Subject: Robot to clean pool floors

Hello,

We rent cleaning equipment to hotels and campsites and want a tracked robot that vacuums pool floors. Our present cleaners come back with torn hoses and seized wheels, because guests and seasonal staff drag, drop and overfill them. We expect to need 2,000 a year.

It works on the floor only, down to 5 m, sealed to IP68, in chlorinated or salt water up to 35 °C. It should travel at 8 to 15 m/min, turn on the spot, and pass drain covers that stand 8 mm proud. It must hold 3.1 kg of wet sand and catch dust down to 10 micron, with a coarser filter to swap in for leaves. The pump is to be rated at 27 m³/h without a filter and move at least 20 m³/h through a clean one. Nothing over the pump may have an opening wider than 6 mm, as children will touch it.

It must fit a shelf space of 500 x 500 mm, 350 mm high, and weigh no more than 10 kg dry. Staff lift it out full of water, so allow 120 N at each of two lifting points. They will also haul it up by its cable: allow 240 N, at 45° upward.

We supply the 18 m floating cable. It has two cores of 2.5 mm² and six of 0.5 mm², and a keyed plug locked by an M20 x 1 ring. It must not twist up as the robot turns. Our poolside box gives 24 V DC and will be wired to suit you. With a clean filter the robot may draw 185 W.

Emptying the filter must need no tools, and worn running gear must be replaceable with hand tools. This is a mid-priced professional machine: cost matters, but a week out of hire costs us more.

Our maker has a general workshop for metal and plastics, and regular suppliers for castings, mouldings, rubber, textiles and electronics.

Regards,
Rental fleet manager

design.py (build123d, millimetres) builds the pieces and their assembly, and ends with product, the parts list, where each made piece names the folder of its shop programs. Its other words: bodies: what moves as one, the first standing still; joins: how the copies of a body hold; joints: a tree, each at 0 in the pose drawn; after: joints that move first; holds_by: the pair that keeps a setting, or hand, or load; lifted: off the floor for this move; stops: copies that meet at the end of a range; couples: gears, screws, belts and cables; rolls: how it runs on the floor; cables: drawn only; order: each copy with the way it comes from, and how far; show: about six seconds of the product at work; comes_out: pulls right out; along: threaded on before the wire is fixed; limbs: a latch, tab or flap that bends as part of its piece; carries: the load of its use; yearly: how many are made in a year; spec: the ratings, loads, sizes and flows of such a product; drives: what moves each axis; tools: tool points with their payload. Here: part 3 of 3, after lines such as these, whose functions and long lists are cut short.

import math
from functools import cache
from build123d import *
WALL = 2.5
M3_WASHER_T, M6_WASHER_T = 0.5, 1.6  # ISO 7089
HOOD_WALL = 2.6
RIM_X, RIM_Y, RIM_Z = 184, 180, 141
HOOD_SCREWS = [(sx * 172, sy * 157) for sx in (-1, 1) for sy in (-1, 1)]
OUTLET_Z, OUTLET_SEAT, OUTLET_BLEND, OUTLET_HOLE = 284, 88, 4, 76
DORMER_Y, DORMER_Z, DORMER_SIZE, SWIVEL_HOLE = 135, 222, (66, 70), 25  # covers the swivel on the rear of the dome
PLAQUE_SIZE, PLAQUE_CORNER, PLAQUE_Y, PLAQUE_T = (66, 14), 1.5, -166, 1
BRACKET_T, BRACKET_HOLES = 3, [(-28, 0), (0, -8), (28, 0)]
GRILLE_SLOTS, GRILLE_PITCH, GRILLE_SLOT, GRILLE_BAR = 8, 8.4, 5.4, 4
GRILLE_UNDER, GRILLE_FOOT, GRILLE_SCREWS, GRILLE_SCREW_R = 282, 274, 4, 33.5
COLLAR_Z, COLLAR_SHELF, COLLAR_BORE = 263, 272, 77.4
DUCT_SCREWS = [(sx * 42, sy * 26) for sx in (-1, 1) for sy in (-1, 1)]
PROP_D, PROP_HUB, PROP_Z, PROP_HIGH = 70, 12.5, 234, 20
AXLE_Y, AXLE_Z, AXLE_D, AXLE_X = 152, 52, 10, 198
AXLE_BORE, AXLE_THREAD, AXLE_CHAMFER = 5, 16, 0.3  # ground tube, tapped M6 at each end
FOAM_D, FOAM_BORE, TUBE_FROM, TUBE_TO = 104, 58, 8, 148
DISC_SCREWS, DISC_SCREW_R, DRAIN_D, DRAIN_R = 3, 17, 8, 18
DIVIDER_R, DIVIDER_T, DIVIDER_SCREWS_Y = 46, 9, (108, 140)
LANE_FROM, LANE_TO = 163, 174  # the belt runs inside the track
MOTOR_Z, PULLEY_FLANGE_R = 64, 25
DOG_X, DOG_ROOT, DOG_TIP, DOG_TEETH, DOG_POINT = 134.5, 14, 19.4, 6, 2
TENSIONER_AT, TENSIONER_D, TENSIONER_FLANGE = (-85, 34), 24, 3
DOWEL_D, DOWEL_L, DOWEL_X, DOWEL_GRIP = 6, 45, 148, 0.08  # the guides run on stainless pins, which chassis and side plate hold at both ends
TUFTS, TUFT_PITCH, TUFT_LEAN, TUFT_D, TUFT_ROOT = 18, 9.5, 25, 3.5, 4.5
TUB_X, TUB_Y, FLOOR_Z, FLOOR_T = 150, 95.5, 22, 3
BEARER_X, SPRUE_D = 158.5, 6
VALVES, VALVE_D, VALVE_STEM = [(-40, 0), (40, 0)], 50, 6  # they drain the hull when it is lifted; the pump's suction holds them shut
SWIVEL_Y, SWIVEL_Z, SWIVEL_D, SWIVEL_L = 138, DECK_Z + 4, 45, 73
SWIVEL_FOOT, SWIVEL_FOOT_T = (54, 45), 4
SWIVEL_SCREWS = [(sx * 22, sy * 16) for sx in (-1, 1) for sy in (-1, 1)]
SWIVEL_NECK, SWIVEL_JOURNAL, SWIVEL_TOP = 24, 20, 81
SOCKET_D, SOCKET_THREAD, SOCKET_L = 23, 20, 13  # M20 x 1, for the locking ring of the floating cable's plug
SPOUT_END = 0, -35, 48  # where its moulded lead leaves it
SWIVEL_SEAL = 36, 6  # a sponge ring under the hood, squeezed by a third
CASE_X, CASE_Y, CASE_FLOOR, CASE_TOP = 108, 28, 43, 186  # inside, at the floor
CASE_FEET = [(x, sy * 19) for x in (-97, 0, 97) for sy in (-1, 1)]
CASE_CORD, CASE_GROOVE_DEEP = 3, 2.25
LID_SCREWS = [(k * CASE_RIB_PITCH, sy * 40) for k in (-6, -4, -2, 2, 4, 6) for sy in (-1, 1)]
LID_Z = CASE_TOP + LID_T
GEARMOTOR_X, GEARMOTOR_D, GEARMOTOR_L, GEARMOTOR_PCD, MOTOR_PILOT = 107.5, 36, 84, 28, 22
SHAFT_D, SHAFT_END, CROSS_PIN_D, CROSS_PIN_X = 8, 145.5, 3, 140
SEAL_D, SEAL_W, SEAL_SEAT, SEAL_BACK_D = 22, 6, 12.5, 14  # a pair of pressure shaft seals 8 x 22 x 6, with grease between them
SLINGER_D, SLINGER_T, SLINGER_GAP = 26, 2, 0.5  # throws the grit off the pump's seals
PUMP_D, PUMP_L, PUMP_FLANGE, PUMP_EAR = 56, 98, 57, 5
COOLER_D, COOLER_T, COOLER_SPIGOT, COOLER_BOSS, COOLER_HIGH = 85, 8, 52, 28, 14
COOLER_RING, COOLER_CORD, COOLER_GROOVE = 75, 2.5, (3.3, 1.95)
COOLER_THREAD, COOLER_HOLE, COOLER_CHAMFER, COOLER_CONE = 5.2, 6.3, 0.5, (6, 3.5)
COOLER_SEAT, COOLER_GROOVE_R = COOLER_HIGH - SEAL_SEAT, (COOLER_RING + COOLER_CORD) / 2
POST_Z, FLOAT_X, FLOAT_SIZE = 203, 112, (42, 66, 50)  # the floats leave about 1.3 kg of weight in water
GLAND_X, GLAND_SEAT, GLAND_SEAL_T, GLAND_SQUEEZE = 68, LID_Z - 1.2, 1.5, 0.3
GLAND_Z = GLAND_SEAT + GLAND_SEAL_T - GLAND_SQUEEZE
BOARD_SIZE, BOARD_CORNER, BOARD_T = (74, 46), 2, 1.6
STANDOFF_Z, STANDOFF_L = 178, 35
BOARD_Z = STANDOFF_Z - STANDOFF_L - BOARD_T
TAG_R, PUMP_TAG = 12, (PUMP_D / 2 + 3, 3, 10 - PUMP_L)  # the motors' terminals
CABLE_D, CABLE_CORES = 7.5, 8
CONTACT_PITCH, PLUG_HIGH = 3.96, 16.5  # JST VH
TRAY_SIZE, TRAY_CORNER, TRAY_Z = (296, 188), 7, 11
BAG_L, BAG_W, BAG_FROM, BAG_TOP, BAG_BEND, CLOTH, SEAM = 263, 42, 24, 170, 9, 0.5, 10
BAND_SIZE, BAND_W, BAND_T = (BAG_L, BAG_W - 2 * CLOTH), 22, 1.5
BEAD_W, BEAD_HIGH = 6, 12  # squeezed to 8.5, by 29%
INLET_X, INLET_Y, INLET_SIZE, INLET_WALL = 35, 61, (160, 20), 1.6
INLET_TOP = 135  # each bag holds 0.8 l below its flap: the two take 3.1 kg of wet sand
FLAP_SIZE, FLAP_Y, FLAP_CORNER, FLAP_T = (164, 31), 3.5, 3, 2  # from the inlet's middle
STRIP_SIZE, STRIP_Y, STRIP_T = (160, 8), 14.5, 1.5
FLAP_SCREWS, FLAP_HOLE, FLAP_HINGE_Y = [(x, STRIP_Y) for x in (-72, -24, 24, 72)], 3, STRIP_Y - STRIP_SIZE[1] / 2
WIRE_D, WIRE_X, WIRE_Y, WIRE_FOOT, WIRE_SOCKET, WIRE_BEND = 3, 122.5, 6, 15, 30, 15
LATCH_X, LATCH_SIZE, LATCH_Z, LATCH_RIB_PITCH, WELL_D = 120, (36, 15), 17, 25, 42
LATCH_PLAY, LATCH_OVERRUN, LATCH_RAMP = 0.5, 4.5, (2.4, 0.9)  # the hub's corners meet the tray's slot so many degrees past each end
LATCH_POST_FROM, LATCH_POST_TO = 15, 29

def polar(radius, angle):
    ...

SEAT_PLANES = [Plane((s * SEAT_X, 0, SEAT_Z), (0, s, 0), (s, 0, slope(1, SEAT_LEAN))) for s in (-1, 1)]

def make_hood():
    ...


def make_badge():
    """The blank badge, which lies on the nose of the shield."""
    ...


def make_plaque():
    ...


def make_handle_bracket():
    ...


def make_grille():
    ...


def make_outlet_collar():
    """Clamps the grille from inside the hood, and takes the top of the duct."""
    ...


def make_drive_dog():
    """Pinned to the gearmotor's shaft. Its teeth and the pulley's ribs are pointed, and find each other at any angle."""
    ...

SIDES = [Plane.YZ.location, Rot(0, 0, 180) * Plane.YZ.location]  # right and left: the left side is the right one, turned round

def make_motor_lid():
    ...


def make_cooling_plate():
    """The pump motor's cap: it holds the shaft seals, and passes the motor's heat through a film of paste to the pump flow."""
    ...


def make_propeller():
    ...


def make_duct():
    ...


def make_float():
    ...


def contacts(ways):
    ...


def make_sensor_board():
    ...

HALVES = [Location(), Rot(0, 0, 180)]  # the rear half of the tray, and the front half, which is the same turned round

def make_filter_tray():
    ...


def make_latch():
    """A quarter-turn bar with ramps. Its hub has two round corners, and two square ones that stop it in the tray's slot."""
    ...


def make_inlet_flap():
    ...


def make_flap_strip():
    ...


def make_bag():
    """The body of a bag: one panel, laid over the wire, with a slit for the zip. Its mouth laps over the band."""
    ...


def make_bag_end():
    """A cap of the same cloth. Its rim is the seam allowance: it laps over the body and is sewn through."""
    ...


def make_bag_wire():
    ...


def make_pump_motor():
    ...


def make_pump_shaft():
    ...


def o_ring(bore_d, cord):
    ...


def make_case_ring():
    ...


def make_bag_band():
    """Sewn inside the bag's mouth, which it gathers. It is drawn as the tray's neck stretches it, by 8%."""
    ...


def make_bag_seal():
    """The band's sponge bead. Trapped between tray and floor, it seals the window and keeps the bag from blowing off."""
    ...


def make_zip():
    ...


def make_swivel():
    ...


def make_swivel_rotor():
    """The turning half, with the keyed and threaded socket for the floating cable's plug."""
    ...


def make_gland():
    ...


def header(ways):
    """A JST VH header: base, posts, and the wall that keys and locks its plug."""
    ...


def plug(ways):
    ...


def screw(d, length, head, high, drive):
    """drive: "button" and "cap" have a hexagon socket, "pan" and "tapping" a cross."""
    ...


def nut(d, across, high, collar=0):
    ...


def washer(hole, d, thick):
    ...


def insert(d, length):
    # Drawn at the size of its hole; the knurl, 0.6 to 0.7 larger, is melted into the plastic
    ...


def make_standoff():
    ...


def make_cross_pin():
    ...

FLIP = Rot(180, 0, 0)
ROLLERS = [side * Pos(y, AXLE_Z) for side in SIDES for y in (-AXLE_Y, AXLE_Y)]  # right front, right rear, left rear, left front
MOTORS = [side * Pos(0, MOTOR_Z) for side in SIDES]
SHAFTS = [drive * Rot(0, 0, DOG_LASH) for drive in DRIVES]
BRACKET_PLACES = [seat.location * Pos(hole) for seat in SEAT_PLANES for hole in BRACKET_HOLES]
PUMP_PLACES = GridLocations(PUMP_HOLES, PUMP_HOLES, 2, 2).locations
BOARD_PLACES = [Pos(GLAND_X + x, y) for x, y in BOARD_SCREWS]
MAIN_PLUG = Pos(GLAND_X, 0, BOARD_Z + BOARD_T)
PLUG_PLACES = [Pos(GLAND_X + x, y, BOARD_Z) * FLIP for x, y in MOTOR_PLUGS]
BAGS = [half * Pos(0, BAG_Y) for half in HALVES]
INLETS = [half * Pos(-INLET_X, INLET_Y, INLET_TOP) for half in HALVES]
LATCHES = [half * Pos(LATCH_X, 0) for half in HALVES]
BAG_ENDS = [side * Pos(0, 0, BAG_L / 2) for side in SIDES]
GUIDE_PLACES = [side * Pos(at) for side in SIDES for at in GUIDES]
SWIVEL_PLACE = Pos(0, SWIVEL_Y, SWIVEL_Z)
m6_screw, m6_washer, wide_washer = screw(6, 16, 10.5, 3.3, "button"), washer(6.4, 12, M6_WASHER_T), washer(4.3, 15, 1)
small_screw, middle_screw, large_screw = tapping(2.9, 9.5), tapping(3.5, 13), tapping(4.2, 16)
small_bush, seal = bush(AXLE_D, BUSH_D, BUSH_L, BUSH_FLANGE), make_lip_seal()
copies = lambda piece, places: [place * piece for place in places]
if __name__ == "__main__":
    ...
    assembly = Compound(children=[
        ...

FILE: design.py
        *copies(make_drive_dog(), SHAFTS),  # Drive dog
        *copies(make_cross_pin(), [shaft * Pos(-DOG_ROOT / 2, 0, CROSS_PIN_X) * Rot(0, 90, 0) for shaft in SHAFTS]),  # Cross pin
        Pos(0, 0, CASE_TOP - CASE_GROOVE_DEEP / 2) * make_case_ring(),  # Case ring-1
        Location() * make_motor_lid(),  # Motor lid-1
        *copies(large_screw, [Pos(x, y, LID_Z) for x, y in LID_SCREWS]),  # Lid screw
        Pos(0, 0, LID_Z) * make_cooling_plate(),  # Cooling plate-1
        Pos(0, 0, LID_Z + COOLER_GROOVE[1] / 2) * o_ring(COOLER_RING, COOLER_CORD),  # Plate ring-1
        *copies(seal, [Pos(0, 0, LID_Z + COOLER_SEAT + k * SEAL_W) for k in (0, 1)]),  # Pump seal
        Pos(0, 0, CASE_TOP) * make_pump_motor(),  # Pump motor-1
        Pos(0, 0, CASE_TOP) * make_pump_shaft(),  # Pump shaft-1
        *copies(screw(4, 12, 7, 4, "cap"), [at * Pos(0, 0, CASE_TOP - PUMP_EAR) * FLIP for at in PUMP_PLACES]),  # Pump screw
        Pos(0, 0, LID_Z + COOLER_HIGH + SLINGER_GAP) * washer(SHAFT_D - 0.3, SLINGER_D, SLINGER_T),  # Slinger-1
        Pos(0, 0, PROP_Z) * make_propeller(),  # Propeller-1
        Pos(0, 0, PROP_Z + PROP_HIGH) * washer(5.3, 10, 1),  # Propeller washer-1
        Pos(0, 0, PROP_Z + PROP_HIGH + 1) * nut(5, 8, 4.7, 1.5),  # Propeller nut-1
        Location() * make_duct(),  # Duct-1
        *copies(middle_screw, [Pos(x, y, POST_Z + WALL) for x, y in DUCT_SCREWS]),  # Duct screw
        *copies(make_float(), [half * Pos(FLOAT_X, 0) for half in HALVES]),  # Float
        *copies(wide_washer, [half * Pos(FLOAT_X, 0, POST_Z) for half in HALVES]),  # Float washer
        *copies(middle_screw, [half * Pos(FLOAT_X, 0, POST_Z + 1) for half in HALVES]),  # Float screw
        Pos(GLAND_X, 0, GLAND_SEAT - GLAND_SQUEEZE / 2) * washer(16, 20, GLAND_SEAL_T),  # Gland seal-1
        Pos(GLAND_X, 0, GLAND_Z) * make_gland(),  # Gland-1
        Pos(GLAND_X, 0, CASE_TOP) * FLIP * nut(16, 22, 5),  # Gland nut-1
        *copies(insert(3, 5), [at * Pos(0, 0, STANDOFF_Z) * FLIP for at in BOARD_PLACES]),  # Lid insert
        *copies(make_standoff(), [at * Pos(0, 0, STANDOFF_Z) for at in BOARD_PLACES]),  # Standoff
        Pos(GLAND_X, 0, BOARD_Z) * make_sensor_board(),  # Sensor board-1
        *copies(screw(3, 6, 5.6, 2.4, "pan"), [at * Pos(0, 0, BOARD_Z) * FLIP for at in BOARD_PLACES]),  # Board screw
        MAIN_PLUG * header(CABLE_CORES),  # Cable header-1
        MAIN_PLUG * plug(CABLE_CORES),  # Cable plug-1
        *copies(header(2), PLUG_PLACES),  # Motor header
        *copies(plug(2), PLUG_PLACES),  # Motor plug
        Location() * make_hood(),  # Hood-1
        *copies(screw(4, 10, 7.6, 2.2, "button"), [Pos(x, y, RIM_Z) for x, y in HOOD_SCREWS]),  # Hood screw
        Location() * make_badge(),  # Badge-1
        Pos(0, PLAQUE_Y, RIM_Z) * make_plaque(),  # Plaque-1
        Location() * make_grille(),  # Grille-1
        Location() * make_outlet_collar(),  # Outlet collar-1
        *copies(small_screw, [at * Pos(0, 0, COLLAR_SHELF) * FLIP for at in PolarLocations(GRILLE_SCREW_R, GRILLE_SCREWS, 45)]),  # Collar screw
        *copies(make_handle_bracket(), [seat.location for seat in SEAT_PLANES]),  # Handle bracket
        *copies(m6_screw, [at * Pos(0, 0, BRACKET_T) for at in BRACKET_PLACES]),  # Bracket screw
        *copies(m6_washer, [at * Pos(0, 0, -HOOD_WALL) * FLIP for at in BRACKET_PLACES]),  # Bracket washer
        *copies(nut(6, 10, 5.2, 1.8), [at * Pos(0, 0, -HOOD_WALL - M6_WASHER_T) * FLIP for at in BRACKET_PLACES]),  # Bracket nut
        SWIVEL_PLACE * make_swivel(),  # Swivel-1
        SWIVEL_PLACE * make_swivel_rotor(),  # Swivel rotor-1
        *copies(large_screw, [SWIVEL_PLACE * Pos(x, y, SWIVEL_FOOT_T) for x, y in SWIVEL_SCREWS]),  # Swivel screw

        Pos(0, SWIVEL_Y, (SWIVEL_Z + SWIVEL_L + DORMER_Z - HOOD_WALL - SWIVEL_SEAL[1]) / 2) * washer(SWIVEL_NECK, *SWIVEL_SEAL),  # Swivel seal-1
        Location() * make_filter_tray(),  # Filter tray-1
        *copies(make_inlet_flap(), INLETS),  # Inlet flap
        *copies(make_flap_strip(), [inlet * Pos(0, 0, FLAP_T) for inlet in INLETS]),  # Flap strip
        *copies(small_screw, [inlet * Pos(*at, FLAP_T + STRIP_T) for inlet in INLETS for at in FLAP_SCREWS]),  # Flap screw
        *copies(make_bag_wire(), [at * Pos(0, WIRE_Y) for at in BAGS]),  # Bag wire
        *copies(make_bag(), BAGS),  # Fine bag
        *copies(make_bag_end(), [at * end for at in BAGS for end in BAG_ENDS]),  # Fine bag end
        *copies(make_zip(), [at * Pos(0, 0, BAG_TOP) for at in BAGS]),  # Zip
        *copies(make_bag_band(), BAGS),  # Bag band
        *copies(make_bag_seal(), BAGS),  # Bag seal
        *copies(make_latch(), LATCHES),  # Latch
        *copies(washer(8.5, 12, LATCH_Z - LATCH_POST_FROM), [at * Pos(0, 0, LATCH_POST_FROM) for at in LATCHES]),  # Wave spring
        *copies(wide_washer, [at * Pos(0, 0, LATCH_POST_FROM - 1) for at in LATCHES]),  # Latch washer
        *copies(middle_screw, [at * Pos(0, 0, LATCH_POST_FROM - 1) * FLIP for at in LATCHES]),  # Latch screw
    ])


def named(piece, first, last=None):
    """The copies first to last of a piece."""
    return [f"{piece}-{k}" for k in range(first, (last or first) + 1)]


def share(piece, k, count):
    """The count copies of a piece that belong to unit number k."""
    return named(piece, (k - 1) * count + 1, k * count)


def put(*copies, way=None, travel=30, **more):
    return {"put": [c for item in copies for c in ([item] if isinstance(item, str) else item)], **({"from": list(way), "travel": travel} if way else {}), **more}


def made(folder, material, finish):
    return {"folder": folder, "material": material, "finish": finish}


def stainless(name, finish="stainless steel"):
    return {"bought": name, "material": "stainless steel 316", "finish": finish}


def unit(name, material, finish, grams, *threads):
    return {"bought": name, "material": material, "finish": finish, "grams": grams, **({"threads": list(threads)} if threads else {})}


def thread(male, d, pitch, start, end, at=(0, 0)):
    return {"male": male, "d": d, "pitch": pitch, "from": [*at, start], "to": [*at, end]}


def hinge(name, at, axis, **more):
    return {"name": name, "type": "hinge", "on": "frame", "moves": name, "at": list(at.position), "axis": list(axis), **more}


def lead(plug_number, pole, colour, *points):
    """A motor lead from its contact in the plug, through the points, to the motor's terminal."""
    start = (PLUG_PLACES[plug_number] * Pos(*contacts(2)[pole], PLUG_HIGH)).position
    return {"d": 1.8, "finish": colour + " plastic", "through": [["frame", list(start), list(DOWN)], *[["frame", list(at), list(way)] for at, way in points]]}


def loop(y):
    """The slack of a drive lead, under the board."""
    return ((70, y, 110), RIGHT), ((101, y, 99), DOWN), ((88, y, 88), LEFT), ((30, y, 83), (-1, 0, -0.2))


UP, DOWN, RIGHT, LEFT = (0, 0, 1), (0, 0, -1), (1, 0, 0), (-1, 0, 0)
OUT, IN = {1: RIGHT, 2: LEFT}, {1: LEFT, 2: RIGHT}
SIDE_NAMES, ROLLER_NAMES = {1: "right", 2: "left"}, {1: "right front roller", 2: "right rear roller", 3: "left rear roller", 4: "left front roller"}
BAG_NAMES = {1: "rear bag", 2: "front bag"}
LATCH_RANGE = [-LATCH_OVERRUN, 90 + LATCH_OVERRUN]
TAG_X = GEARMOTOR_X - GEARMOTOR_L - 3
BLACK, WHITE, POM = "#141414 plastic", "#e8e8e2 plastic", "acetal (POM)"
GEARMOTOR = "DC motor 36 mm with planetary gearhead 100:1, 24 V 20 W, 55 rpm, 2 N m, hard-chromed stainless shaft in two ball bearings"
PUMP_MOTOR = ("brushless DC motor NEMA 23 with built-in driver, current limit and thermal cut-out, 24 V 6.8 A, 120 W, 2900 rpm, 0.4 N m, "
              "hard-chromed stainless shaft in two ball bearings")
SWIVEL = "swivel supply socket with slip ring, keyed and screw-locked, 2 ways of 10 A and 6 of 2 A, 24 V, IP68, ball bearings for a pull of 500 N, moulded lead"
BAG_PROFILE = f"endless EPDM profile, 550 long: elastic band {BAND_W} x {BAND_T} with a bead of soft closed-cell sponge {BEAD_W} x {BEAD_HIGH}"
SMALL_BUSH = unit("flanged plain bush 10 x 12 x 10, self-lubricating", "HDPE", "#d9c98a plastic", 0.5)
LIP_SEAL = unit("pressure shaft seal 8 x 22 x 6, FKM, short lip with dust lip, 5 bar at 3000 rpm, ribbed outside, stainless spring", "rubber FKM", "black rubber", 3)
WIDE_WASHER = unit("penny washer 4.3 x 15 x 1, A4", "stainless steel 316", "stainless steel", 1.3)

product = {
    "name": "Tracked pool cleaning robot",
    "yearly": 2000,
    "pieces": {
        "Hood": made("hood", "ASA", "#1c1c1a plastic"),
        "Grille": made("grille", "ASA", BLACK),
        "Outlet collar": made("outlet_collar", "ABS", BLACK),
        "Plaque": made("plaque", "ABS", BLACK),
        "Handle bracket": made("handle_bracket", "stainless steel 316", "stainless steel"),
        "Chassis": made("chassis", "ABS", BLACK),
        "Centre divider": made("centre_divider", "ASA", BLACK),
        "Axle": made("axle", "stainless steel 316", "stainless steel") | {"threads": [thread(False, 6, 1, s * AXLE_X, s * (AXLE_X - AXLE_THREAD)) for s in (-1, 1)]},
        "Roller tube": made("roller_tube", "PVC", "dark grey plastic"),
        "Foam sleeve": made("foam_sleeve", "foam", "#c6c6c8 foam"),  # open-cell PVA
        "Inner hub": made("inner_hub", "ABS", BLACK),
        "Track wheel": made("track_wheel", POM, BLACK),
        "Wheel disc": made("wheel_disc", POM, BLACK),
        "Track": made("track", "TPU", "black rubber"),  # polyether grade, 85 Shore A
        "Drive pulley": made("drive_pulley", POM, WHITE),
        "Drive dog": made("drive_dog", "stainless steel 316", "stainless steel"),
        "Eccentric": made("eccentric", "ABS", WHITE),
        "Tensioner": made("tensioner", POM, BLACK),
        "Track guide": made("track_guide", POM, BLACK),
        "Side plate": made("side_plate", "ASA", BLACK),
        "Brush bar": made("brush_bar", "PP", BLACK),
        "Motor screen": made("motor_screen", "PP", WHITE),
        "Motor case": made("motor_case", "PP-GF30", "dark grey plastic"),
        "Motor lid": made("motor_lid", "PP-GF30", "dark grey plastic"),
        "Seal housing": made("seal_housing", "PP-GF30", "dark grey plastic"),
        "Cooling plate": made("cooling_plate", "stainless steel 316", "stainless steel") | {
            "threads": [thread(False, 4, 0.7, 0, COOLER_THREAD, (at.position.X, at.position.Y)) for at in PUMP_PLACES]},
        "Propeller": made("propeller", "PP-GF30", BLACK),
        "Duct": made("duct", "ABS", BLACK),
        "Float": made("float", "foam", "#3d7fc4 foam"),  # closed-cell expanded PP
        "Sensor board": made("sensor_board", "FR4", "green"),
        "Filter tray": made("filter_tray", "ABS", BLACK),
        "Latch": made("latch", POM, "#e6c619 plastic"),
        "Inlet flap": made("inlet_flap", "rubber EPDM", "black rubber"),
        "Flap strip": made("flap_strip", "stainless steel 316", "stainless steel"),
        "Bag wire": made("bag_wire", "stainless steel 316", "stainless steel"),
        # The two bags work side by side, so both are of one grade. A 100 micron pair from the same tools takes their place for leaves
        "Fine bag": made("bag", "fabric", "white fabric"),  # polyester felt, 5 micron
        "Fine bag end": made("bag_end", "fabric", "white fabric"),
        "Gearmotor": unit(GEARMOTOR, "steel", "zinc steel", 320, *[thread(False, 3, 0.5, GEARMOTOR_X, GEARMOTOR_X - 7, polar(GEARMOTOR_PCD / 2, a)) for a in (45, 135, 225, 315)]),
        "Gearmotor shaft": unit(GEARMOTOR, "stainless steel 316", "stainless steel", 25),
        "Pump motor": unit(PUMP_MOTOR, "steel", "blackened steel", 800),
        "Pump shaft": unit(PUMP_MOTOR, "stainless steel 316", "stainless steel", 52, thread(True, 5, 0.8, PROP_Z + PROP_HIGH - 0.5 - CASE_TOP, PROP_Z + PROP_HIGH + 9 - CASE_TOP)),
        "Swivel": unit(SWIVEL, POM, BLACK, 150),
        "Swivel rotor": unit(SWIVEL, "stainless steel 316", "stainless steel", 70, thread(False, SOCKET_THREAD, 1, SWIVEL_TOP + SOCKET_L, SWIVEL_TOP + 4)),
        "Swivel seal": unit("sponge washer 24 x 36 x 6, closed-cell EPDM", "foam", "black foam", 0.5),
        "Slinger": unit("rubber slinger 26 x 2 for an 8 mm shaft", "rubber EPDM", "black rubber", 1.1),
        "Gland seal": unit("flat seal 16 x 20 x 1.5, EPDM", "rubber EPDM", "black rubber", 0.2),
        "Drain valve": unit(f"umbrella check valve {VALVE_D} mm, silicone, opens at 2 mbar", "silicone", "#c4542e rubber", 3),
        "Gland": {"bought": "GLAND M16", "finish": "grey plastic"},
        "Gland nut": unit("lock nut M16 x 1.5, polyamide", "PA6", "grey plastic", 1, thread(False, 16, 1.5, 0, 5)),
        "Belt": unit("toothed belt HTD 480-5M-9, polyurethane", "TPU", "#c98a2b rubber", 16),
        "Tuft": unit("nylon bristle tuft 0.3 mm with staple", "PA6", "#9a9a9c plastic", 0.2),
        "Badge": unit("self-adhesive domed badge 83 x 46, blank", "TPU", "#2a2a2c plastic", 3),
        "Zip": unit("coil zip 220 mm, polyester", "fabric", "white fabric", 4),
        "Bag band": unit(BAG_PROFILE, "rubber EPDM", "black rubber", 21),
        "Bag seal": unit(BAG_PROFILE, "foam", "black foam", 7),
        "Hub bush": SMALL_BUSH,
        "Wheel bush": SMALL_BUSH,
        "Plate bush": SMALL_BUSH,
        "Pulley bush": unit("flanged plain bush 25 x 28 x 11.5, self-lubricating", "HDPE", "#d9c98a plastic", 2),
        "Drive seal": LIP_SEAL,
        "Pump seal": LIP_SEAL,
        "Housing ring": {"bought": "ORING 40x2", "material": "rubber EPDM"},
        "Plate ring": {"bought": f"ORING {COOLER_RING}x{COOLER_CORD}", "material": "rubber EPDM"},
        "Case ring": unit("O-ring 178 x 3, EPDM, 50 Shore A", "rubber EPDM", "black rubber", 5),
        "Cable header": unit("header JST B8P-VH, 10 A", "PA6", WHITE, 2),
        "Cable plug": unit("keyed plug JST VHR-8N, 10 A", "PA6", WHITE, 3),
        "Motor header": unit("header JST B2P-VH, 10 A", "PA6", WHITE, 0.5),
        "Motor plug": unit("keyed plug JST VHR-2N, 10 A", "PA6", WHITE, 0.8),
        "Standoff": unit("hexagon spacer M3 x 35, male-female", "brass C360", "brass", 7, thread(True, 3, 0.5, 0, 5), thread(False, 3, 0.5, -STANDOFF_L, 7 - STANDOFF_L)),
        "Hood insert": unit("heat-set insert M4 x 8, knurled to 6.3, for a hole of 5.6", "stainless steel 316", "stainless steel", 1, thread(False, 4, 0.7, 0, -8)),
        "Stay insert": unit("heat-set insert M6 x 10, knurled to 8.7, for a hole of 8", "stainless steel 316", "stainless steel", 2.3, thread(False, 6, 1, 0, -10)),
        "Lid insert": {"bought": "INSERT M3x5"},
        "Cross pin": unit("slotted spring pin ISO 8752 3 x 14, stainless", "stainless spring steel 301", "stainless steel", 0.5),
        "Guide pin": stainless(f"ISO2338 {DOWEL_D}x{DOWEL_L}"),
        "Hood screw": stainless("ISO7380 M4x10 with locking patch"),
        "Gearmotor screw": stainless("ISO4762 M3x8 with locking patch"),
        "Gearmotor washer": stainless("ISO7089 M3"),
        "Pump screw": stainless("ISO4762 M4x12 with locking patch"),
        "Board screw": stainless("ISO7045 M3x6"),
        "Bracket nut": stainless("ISO7040 M6"),
        "Propeller nut": stainless("ISO7040 M5"),
        "Propeller washer": stainless("ISO7089 M5"),
        "Wave spring": unit("crest-to-crest wave spring 8.5 x 12, stainless, free height 4.3, 60 N at 2", "stainless spring steel 301", "stainless steel", 0.4),
        "Float washer": WIDE_WASHER,
        "Latch washer": WIDE_WASHER,
        "Brush screw": stainless("TAPPING 2.9x9.5", "blackened steel"),
        **{name + " washer": stainless("ISO7089 M6") for name in ("Axle", "Stay", "Bracket")},
        "Bracket screw": stainless("ISO7380 M6x16"),
        **{name + " screw": stainless("ISO7380 M6x16 with locking patch") for name in ("Axle", "Stay")},
        **{name + " screw": stainless("TAPPING 2.9x9.5") for name in ("Collar", "Flap")},
        **{name + " screw": stainless("TAPPING 3.5x13") for name in ("Divider", "Disc", "Housing", "Duct", "Float", "Latch")},
        **{name + " screw": stainless("TAPPING 4.2x16") for name in ("Foot", "Lid", "Swivel")},
    },
    "bodies": {
        "frame": ["Chassis-1"],
        **{f"{side} drive": [f"Gearmotor shaft-{s}", f"Cross pin-{s}", f"Drive dog-{s}", f"Drive pulley-{s}"] for s, side in SIDE_NAMES.items()},
        **{name: [f"{piece}-{k}" for piece in ("Roller tube", "Foam sleeve", "Inner hub", "Track wheel", "Wheel disc", "Hub bush", "Wheel bush")]
           + share("Disc screw", k, DISC_SCREWS) for k, name in ROLLER_NAMES.items()},
        **{f"{side} tensioner": [f"Tensioner-{s}"] for s, side in SIDE_NAMES.items()},
        **{f"track guide {k}": [f"Track guide-{k}"] for k in range(1, 5)},
        "pump": ["Pump shaft-1", "Slinger-1", "Propeller-1", "Propeller washer-1", "Propeller nut-1"],
        "swivel": ["Swivel rotor-1"],
        **{f"{side} latch": [f"Latch-{s}"] for s, side in SIDE_NAMES.items()},
        "tray": ["Filter tray-1", *named("Fine bag end", 1, 4), *named("Flap screw", 1, 2 * len(FLAP_SCREWS)),
                 *[c for piece in ("Inlet flap", "Flap strip", "Bag wire", "Fine bag", "Zip", "Bag band", "Bag seal") for c in named(piece, 1, 2)]],
    },
    "joins": [
        # The inserts are knurled and melted in, and every bush is also trapped by its flange
        *[[c, "Chassis-1", "press"] for c in named("Hood insert", 1, 4) + named("Stay insert", 1, 4) + named("Pulley bush", 1, 2) + named("Guide pin", 1, 4)],
        *[[f"Axle-{k}", f"Centre divider-{k}", "press"] for k in (1, 2)],
        *[[c, "Motor lid-1", "press"] for c in named("Lid insert", 1, 4)],
        *[[c, "Chassis-1", "snap"] for c in named("Drain valve", 1, 2)],
        # A track wheel is only a push fit in its tube: a key drives it, and the side plate keeps it in
        *[[f"{a}-{k}", f"{b}-{k}", how] for k in ROLLER_NAMES for a, b, how in (
            ("Inner hub", "Roller tube", "glue"), ("Track wheel", "Roller tube", "press"), ("Foam sleeve", "Roller tube", "press"),
            ("Hub bush", "Inner hub", "press"), ("Wheel bush", "Track wheel", "press"))],
        *[[f"{a}-{s}", f"{b}-{s}", "press"] for s in SIDE_NAMES for a, b in (("Plate bush", "Side plate"), ("Cross pin", "Gearmotor shaft"), ("Cross pin", "Drive dog"))],
        *[[c, f"Brush bar-{s}", "press"] for s in SIDE_NAMES for c in share("Tuft", s, TUFTS)],  # each is held by its staple
        *[[c, f"Seal housing-{s}", "press"] for s in SIDE_NAMES for c in share("Drive seal", s, 2)],
        *[[c, "Cooling plate-1", "press"] for c in named("Pump seal", 1, 2)],
        ["Slinger-1", "Pump shaft-1", "press"],
        *[[c, "Sensor board-1", "solder"] for c in ["Cable header-1", *named("Motor header", 1, 3)]],
        # The plugs also latch in their sockets
        ["Cable plug-1", "Cable header-1", "press"],
        *[[f"Motor plug-{k}", f"Motor header-{k}", "press"] for k in (1, 2, 3)],
        ["Badge-1", "Hood-1", "glue"],
        ["Plaque-1", "Hood-1", "glue"],
        *[[c, "Filter tray-1", "glue"] for c in named("Bag wire", 1, 2)],
        *[[c, f"Fine bag-{k}", "sew"] for k in BAG_NAMES for c in [*share("Fine bag end", k, 2), f"Zip-{k}", f"Bag band-{k}"]],
        *[[c, "Filter tray-1", "snap"] for c in named("Bag band", 1, 2)],
        *[[f"Bag seal-{k}", f"Bag band-{k}", "glue"] for k in BAG_NAMES],  # vulcanised as one profile
    ],
    "joints": [
        *[hinge(f"{side} drive", MOTORS[s - 1] * Pos(0, 0, BEARER_X), RIGHT) for s, side in SIDE_NAMES.items()],
        *[hinge(name, ROLLERS[k - 1] * Pos(0, 0, TUBE_TO), RIGHT) for k, name in ROLLER_NAMES.items()],
        *[hinge(f"{side} tensioner", SIDES[s - 1] * Pos(*TENSIONER_AT, LANE_FROM), RIGHT) for s, side in SIDE_NAMES.items()],
        *[hinge(f"track guide {k + 1}", at * Pos(0, 0, LANE_FROM), RIGHT) for k, at in enumerate(GUIDE_PLACES)],
        hinge("pump", Pos(0, 0, CASE_TOP), UP),
        hinge("swivel", SWIVEL_PLACE * Pos(0, 0, SWIVEL_L), UP),
        *[hinge(f"{side} latch", LATCHES[s - 1] * Pos(0, 0, LATCH_Z), UP, range=LATCH_RANGE, holds_by=[f"Wave spring-{s}", f"Latch-{s}"])
          for s, side in SIDE_NAMES.items()],
        {"name": "tray", "type": "slide", "on": "frame", "moves": "tray", "at": [0, 0, FLOOR_Z], "axis": DOWN, "range": [0, BAG_TOP], "comes_out": True, "lifted": True,
         "after": {"right latch": 90, "left latch": 90}, "holds_by": ["Latch-1", "Filter tray-1"]},
    ],
    "stops": [
        {"joint": "tray", "at": 0, "between": ["Filter tray-1", "Chassis-1"]},
        *[{"joint": f"{side} latch", "at": end, "between": [f"Latch-{s}", "Filter tray-1"]} for s, side in SIDE_NAMES.items() for end in LATCH_RANGE],
    ],
    "couples": [
        # A track's cogs lie in the grooves of both its wheels and their discs, and its guides run on their tips
        couple for s, side in SIDE_NAMES.items() for couple in (
            {"follows": ROLLER_NAMES[2 * s - 1], "drive": f"{side} drive", "between": [f"Track wheel-{2 * s - 1}", f"Drive pulley-{s}"], "belt": f"Belt-{s}"},
            {"follows": ROLLER_NAMES[2 * s], "drive": ROLLER_NAMES[2 * s - 1], "between": [f"Track wheel-{2 * s}", f"Track wheel-{2 * s - 1}"], "belt": f"Track-{s}"},
            {"follows": f"{side} tensioner", "drive": f"{side} drive", "between": [f"Tensioner-{s}", f"Drive pulley-{s}"], "belt": f"Belt-{s}", "crossed": True},
            *[{"follows": f"track guide {k}", "drive": ROLLER_NAMES[k], "between": [f"Track guide-{k}", f"Wheel disc-{k}"], "belt": f"Track-{s}"} for k in (2 * s - 1, 2 * s)],
        )
    ],
    "limbs": [
        {"name": f"{name} flap", "of": f"Inlet flap-{k}", "box": [[-FLAP_SIZE[0], -FLAP_SIZE[1], -1], [FLAP_SIZE[0], FLAP_HINGE_Y, FLAP_T + 1]],
         "at": list((INLETS[k - 1] * Pos(0, FLAP_HINGE_Y, FLAP_T)).position), "axis": IN[k], "range": [0, 60]}
        for k, name in ((1, "rear"), (2, "front"))
    ],
    "rolls": {"along": [0, -1, 0], "wheels": [[name, f"Foam sleeve-{k}"] for k, name in ROLLER_NAMES.items()], "driven_by": "right front roller"},
    "drives": [
        *[{"joint": f"{side} drive", "by": [f"Gearmotor-{s}", f"Gearmotor shaft-{s}"], "rated": 2, "peak": 4, "speed": 330, "brake": False} for s, side in SIDE_NAMES.items()],
        {"joint": "pump", "by": ["Pump motor-1", "Pump shaft-1"], "rated": 0.4, "peak": 0.45, "speed": 17400, "brake": False},
    ],
    "tools": [{"on": "Filter tray-1", "at": [0, 0, (TRAY_Z + INLET_TOP) / 2], "payload_kg": 3.1}],
    # The poolside box (left out) makes 24 V DC, 240 W, from the mains through its fuse; its stop key cuts all three motors.
    # It holds the drives' H-bridges, which limit their current, and a fuse for each motor: 8 A for the pump, 2 A for each drive.
    # The pump motor's own driver gives 7.5 A to start, then no more than the rated 6.8 A, and cuts out if its winding overheats or it stalls.
    # The floating cable (18 m, left out) has two cores of 2.5 mm2, which lose 1.7 V at most, and six of 0.5 mm2. From the swivel's rings
    # they go on in its moulded lead, as two of 1 mm2 and six of 0.5 mm2, through the gland to header J1 of the sensor board:
    #   1 and 2: pump, 24 V, 5.8 A with clean bags, from the box's pump switch; on by J4 and two leads to the pump motor. Core 2 is the common return
    #   3 and 4: left drive, +-24 V, 0.9 A (1.8 A peak) from an H-bridge in the box; on by J2 and two leads to the left gearmotor
    #   5 and 6: right drive, the same, by J3
    #   7: sensor supply, 24 V, 25 mA, fused on the board, which makes 3.3 V for its controller, gyroscope, compass and thermistor
    #   8: LIN data line from the board's controller to the box
    # There are no brakes, encoders or fans: the box senses the motors' currents.
    # The drive leads lie in loops, so that the lid lifts far enough to reach their plugs. The swivel comes out with the motor block.
    "cables": [
        {"d": CABLE_D, "finish": "grey rubber", "through": [["frame", list(at), list(way)] for at, way in (
            ((SWIVEL_PLACE * Pos(SPOUT_END)).position, (0, -1, 0)), ((38, 60, 190), RIGHT),
            ((GLAND_X, 54, 220), UP), ((GLAND_X, 27, 247), (0, -1, 0)), ((GLAND_X, 0, 220), DOWN),
            ((GLAND_X, 0, GLAND_Z), DOWN), ((GLAND_X, 0, BOARD_Z + BOARD_T + PLUG_HIGH), DOWN))]},
        lead(0, 0, "red", *loop(18), ((-TAG_X, TAG_R, MOTOR_Z), LEFT)),
        lead(0, 1, "black", *loop(21), ((0, 6, 72), (-0.5, -1, -0.5)), ((-TAG_X, -TAG_R, MOTOR_Z), LEFT)),
        lead(1, 0, "red", *loop(-18), ((8, -15, 75), DOWN), ((TAG_X, -TAG_R, MOTOR_Z), RIGHT)),
        lead(1, 1, "black", *loop(-21), ((4, -3, 70), (0, 1, -0.5)), ((TAG_X, TAG_R, MOTOR_Z), RIGHT)),
        *[lead(2, pole, colour, ((PUMP_TAG[0] + 10, s * PUMP_TAG[1], CASE_TOP + PUMP_TAG[2] + 10), DOWN), ((PUMP_TAG[0], s * PUMP_TAG[1], CASE_TOP + PUMP_TAG[2]), LEFT))
          for pole, colour, s in ((0, "black", -1), (1, "red", 1))],
    ],
    "order": [
        {"group": "lid", "steps": [
            put("Motor lid-1"),
            put(named("Lid insert", 1, 4), way=DOWN),
            put("Gland seal-1", way=UP),
            put("Gland-1", way=UP),
            put("Gland nut-1", way=DOWN),
            {"group": "cooling plate", "steps": [put("Cooling plate-1"), put("Pump seal-1", way=UP), put("Pump seal-2", way=UP), put("Plate ring-1", way=DOWN)]},
            put("@cooling plate", way=UP),
            put("Pump motor-1", "Pump shaft-1", way=DOWN, travel=100),
            put(named("Pump screw", 1, 4), way=DOWN, travel=110),
            put(named("Standoff", 1, 4), way=DOWN),
            # The plugs hang on their leads: the cable's is fitted behind the gland, the drives' go in as the lid is held over the case
            {"group": "board", "steps": [put("Sensor board-1"), put("Cable header-1", way=UP), put(named("Motor header", 1, 3), way=DOWN),
                                         put("Cable plug-1", way=UP), put(named("Motor plug", 1, 3), way=DOWN)]},
            put("@board", way=DOWN, travel=80),
            put(named("Board screw", 1, 4), way=DOWN, travel=60),
        ]},
        {"group": "motor block", "steps": [
            put("Motor case-1"),
            *[step for s in SIDE_NAMES for step in (
                put(f"Gearmotor-{s}", f"Gearmotor shaft-{s}", path=[[(SHAFT_END - GEARMOTOR_X + 1) * IN[s][0], 0, 0], [0, 0, 150]]),
                put(share("Gearmotor washer", s, 4), way=OUT[s], travel=50),
                put(share("Gearmotor screw", s, 4), way=OUT[s], travel=50),
                {"group": f"seal housing {s}", "steps": [put(f"Seal housing-{s}"), *[put(c, way=OUT[s]) for c in share("Drive seal", s, 2)], put(f"Housing ring-{s}", way=IN[s])]},
                put(f"@seal housing {s}", way=OUT[s], travel=40),
                put(share("Housing screw", s, 4), way=OUT[s], travel=40),
                put(f"Drive dog-{s}", way=OUT[s]),
                put(f"Cross pin-{s}", way=SHAFTS[s - 1].x_axis.direction, travel=60),
            )],
            put("Case ring-1", way=UP),
            put("@lid", way=UP, travel=110),
            put(named("Lid screw", 1, len(LID_SCREWS)), way=UP),
            put("Slinger-1", way=UP, travel=70),
            put("Propeller-1", way=UP, travel=40),
            put("Propeller washer-1", way=UP),
            put("Propeller nut-1", way=UP),
            put("Duct-1", way=UP, travel=70),
            put(named("Duct screw", 1, 4), way=UP, travel=80),
            put(named("Float", 1, 2), way=UP),
            put(named("Float washer", 1, 2), way=UP, travel=50),
            put(named("Float screw", 1, 2), way=UP, travel=60),
        ]},
        put("Chassis-1"),
        put(named("Hood insert", 1, 4), way=UP),
        *[put(share("Stay insert", s, 2), share("Guide pin", s, 2), f"Pulley bush-{s}", way=OUT[s], travel=50) for s in SIDE_NAMES],
        put(named("Drain valve", 1, 2), way=DOWN),
        *[step for k in (1, 2) for step in (
            {"group": f"axle {k}", "steps": [put(f"Centre divider-{k}"), put(f"Axle-{k}", way=RIGHT, travel=AXLE_X + DIVIDER_T)]},
            put(f"@axle {k}", way=DOWN, travel=130),
        )],
        put(named("Divider screw", 1, 4), way=UP),
        put("Motor screen-1", way=UP, travel=120),
        put("@motor block", way=UP, travel=150),
        put(named("Foot screw", 1, len(CASE_FEET)), way=DOWN),
        put("Swivel-1", "Swivel rotor-1", way=UP),
        put(named("Swivel screw", 1, 4), way=UP, travel=100),
        put("Swivel seal-1", way=UP),
        *[step for k in ROLLER_NAMES for s in [(k + 1) // 2] for step in (
            {"group": f"roller {k}", "steps": [
                put(f"Roller tube-{k}"), put(f"Inner hub-{k}", way=IN[s]), put(f"Hub bush-{k}", way=IN[s]), put(f"Foam sleeve-{k}", way=OUT[s], travel=150),
                put(f"Track wheel-{k}", way=OUT[s]), put(f"Wheel bush-{k}", way=OUT[s])]},
            put(f"@roller {k}", way=OUT[s], travel=200),
        )],
        *[step for s in SIDE_NAMES for step in (
            put(f"Drive pulley-{s}", f"Eccentric-{s}", share("Track guide", s, 2), way=OUT[s], travel=60),
            put(f"Tensioner-{s}", way=OUT[s], travel=40),
            put(f"Belt-{s}", way=OUT[s], travel=40),
            put(f"Track-{s}", way=OUT[s], travel=50),
            put(share("Wheel disc", s, 2), way=OUT[s]),
            put(share("Disc screw", s, 2 * DISC_SCREWS), way=OUT[s], travel=40),
            {"group": f"side plate {s}", "steps": [
                put(f"Side plate-{s}"),
                put(f"Plate bush-{s}", way=IN[s]),
                {"group": f"brush {s}", "steps": [put(f"Brush bar-{s}"), put(share("Tuft", s, TUFTS), way=(OUT[s][0] * polar(1, TUFT_LEAN)[1], 0, -polar(1, TUFT_LEAN)[0]))]},
                put(f"@brush {s}", way=OUT[s]),
                put(share("Brush screw", s, 3), way=OUT[s]),
            ]},
            put(f"@side plate {s}", way=OUT[s]),
            put(share("Axle washer", s, 2), share("Stay washer", s, 2), way=OUT[s]),
            put(share("Axle screw", s, 2), share("Stay screw", s, 2), way=OUT[s]),
        )],
        {"group": "hood", "steps": [
            put("Hood-1"),
            put("Grille-1", "Plaque-1", way=UP, travel=150),
            put("Outlet collar-1", way=DOWN, travel=180),
            put(named("Collar screw", 1, 4), way=DOWN, travel=180),
            put("Badge-1", way=(0, -1, 1), travel=80),
            *[step for s, seat in enumerate(SEAT_PLANES, 1) for step in (
                put(f"Handle bracket-{s}", way=seat.z_dir), put(share("Bracket screw", s, 3), way=seat.z_dir, travel=45),
                put(share("Bracket washer", s, 3), path=[list(seat.z_dir * -20), [0, 0, -110]]), put(share("Bracket nut", s, 3), path=[list(seat.z_dir * -20), [0, 0, -110]]))],
        ]},
        put("@hood", way=UP, travel=170),
        put(named("Hood screw", 1, 4), way=UP),
        {"group": "filter", "steps": [
            put("Filter tray-1"),
            put(named("Inlet flap", 1, 2), way=UP),
            put(named("Flap strip", 1, 2), way=UP),
            put(named("Flap screw", 1, 2 * len(FLAP_SCREWS)), way=UP),
            put(named("Bag wire", 1, 2), way=UP),
            *[step for k, bag in BAG_NAMES.items() for step in (
                {"group": bag, "steps": [put(f"Fine bag-{k}"), put(f"Zip-{k}", way=UP), put(f"Fine bag end-{2 * k - 1}", way=OUT[k]), put(f"Fine bag end-{2 * k}", way=IN[k]),
                                         put(f"Bag band-{k}", f"Bag seal-{k}", way=DOWN)]},
                put(f"@{bag}", way=UP, travel=160),
            )],
        ]},
        put("@filter", way=DOWN, travel=BAG_TOP),
        *[put(named(piece, 1, 2), way=DOWN) for piece in ("Latch", "Wave spring", "Latch washer", "Latch screw")],
    ],
    "show": [
        {"move": {"pump": 720, "front flap": 45, "rear flap": 45}, "seconds": 1},
        {"move": {"right drive": 470, "left drive": 470, "pump": 2880, "swivel": 90}, "seconds": 2.5, "steady": True},
        {"move": {"right drive": 0, "left drive": 0, "pump": 5040, "swivel": 0}, "seconds": 2.5, "steady": True},
        {"move": {"pump": 5400, "front flap": 0, "rear flap": 0}, "seconds": 0.6},
    ],
    "carries": [{"on": ["Filter tray-1"], "newtons": 31}],
    "spec": {
        "size": [None, 408, 287], "grams": 7000, "volts": 24, "watts": 185, "ip": 68,
        "loads": [
            {"in": "Motor case-1", "bar": 0.5},  # from outside, at 5 m of depth
            *[{"on": c, "newtons": 120, "way": UP} for c in named("Handle bracket", 1, 2)],  # lifted out, still full of water
            {"on": "Swivel rotor-1", "newtons": 240, "way": [0, 1, 1]},  # hauled out by its cable
            *[{"joint": f"{side} drive", "newton_metres": 4} for side in SIDE_NAMES.values()],
        ],
        # The water passes the cloth of the bags; the narrowest clear way is a slot of the grille
        "flows": [{"of": "water", "in": [x, y, TRAY_Z + 2], "out": [GRILLE_PITCH / 2, 15, OUTLET_Z + 1], "open": {f"{name} flap": 60}, "bore": 5}
                  for name, x, y in (("rear", -INLET_X, INLET_Y), ("front", INLET_X, -INLET_Y))],
    },
}
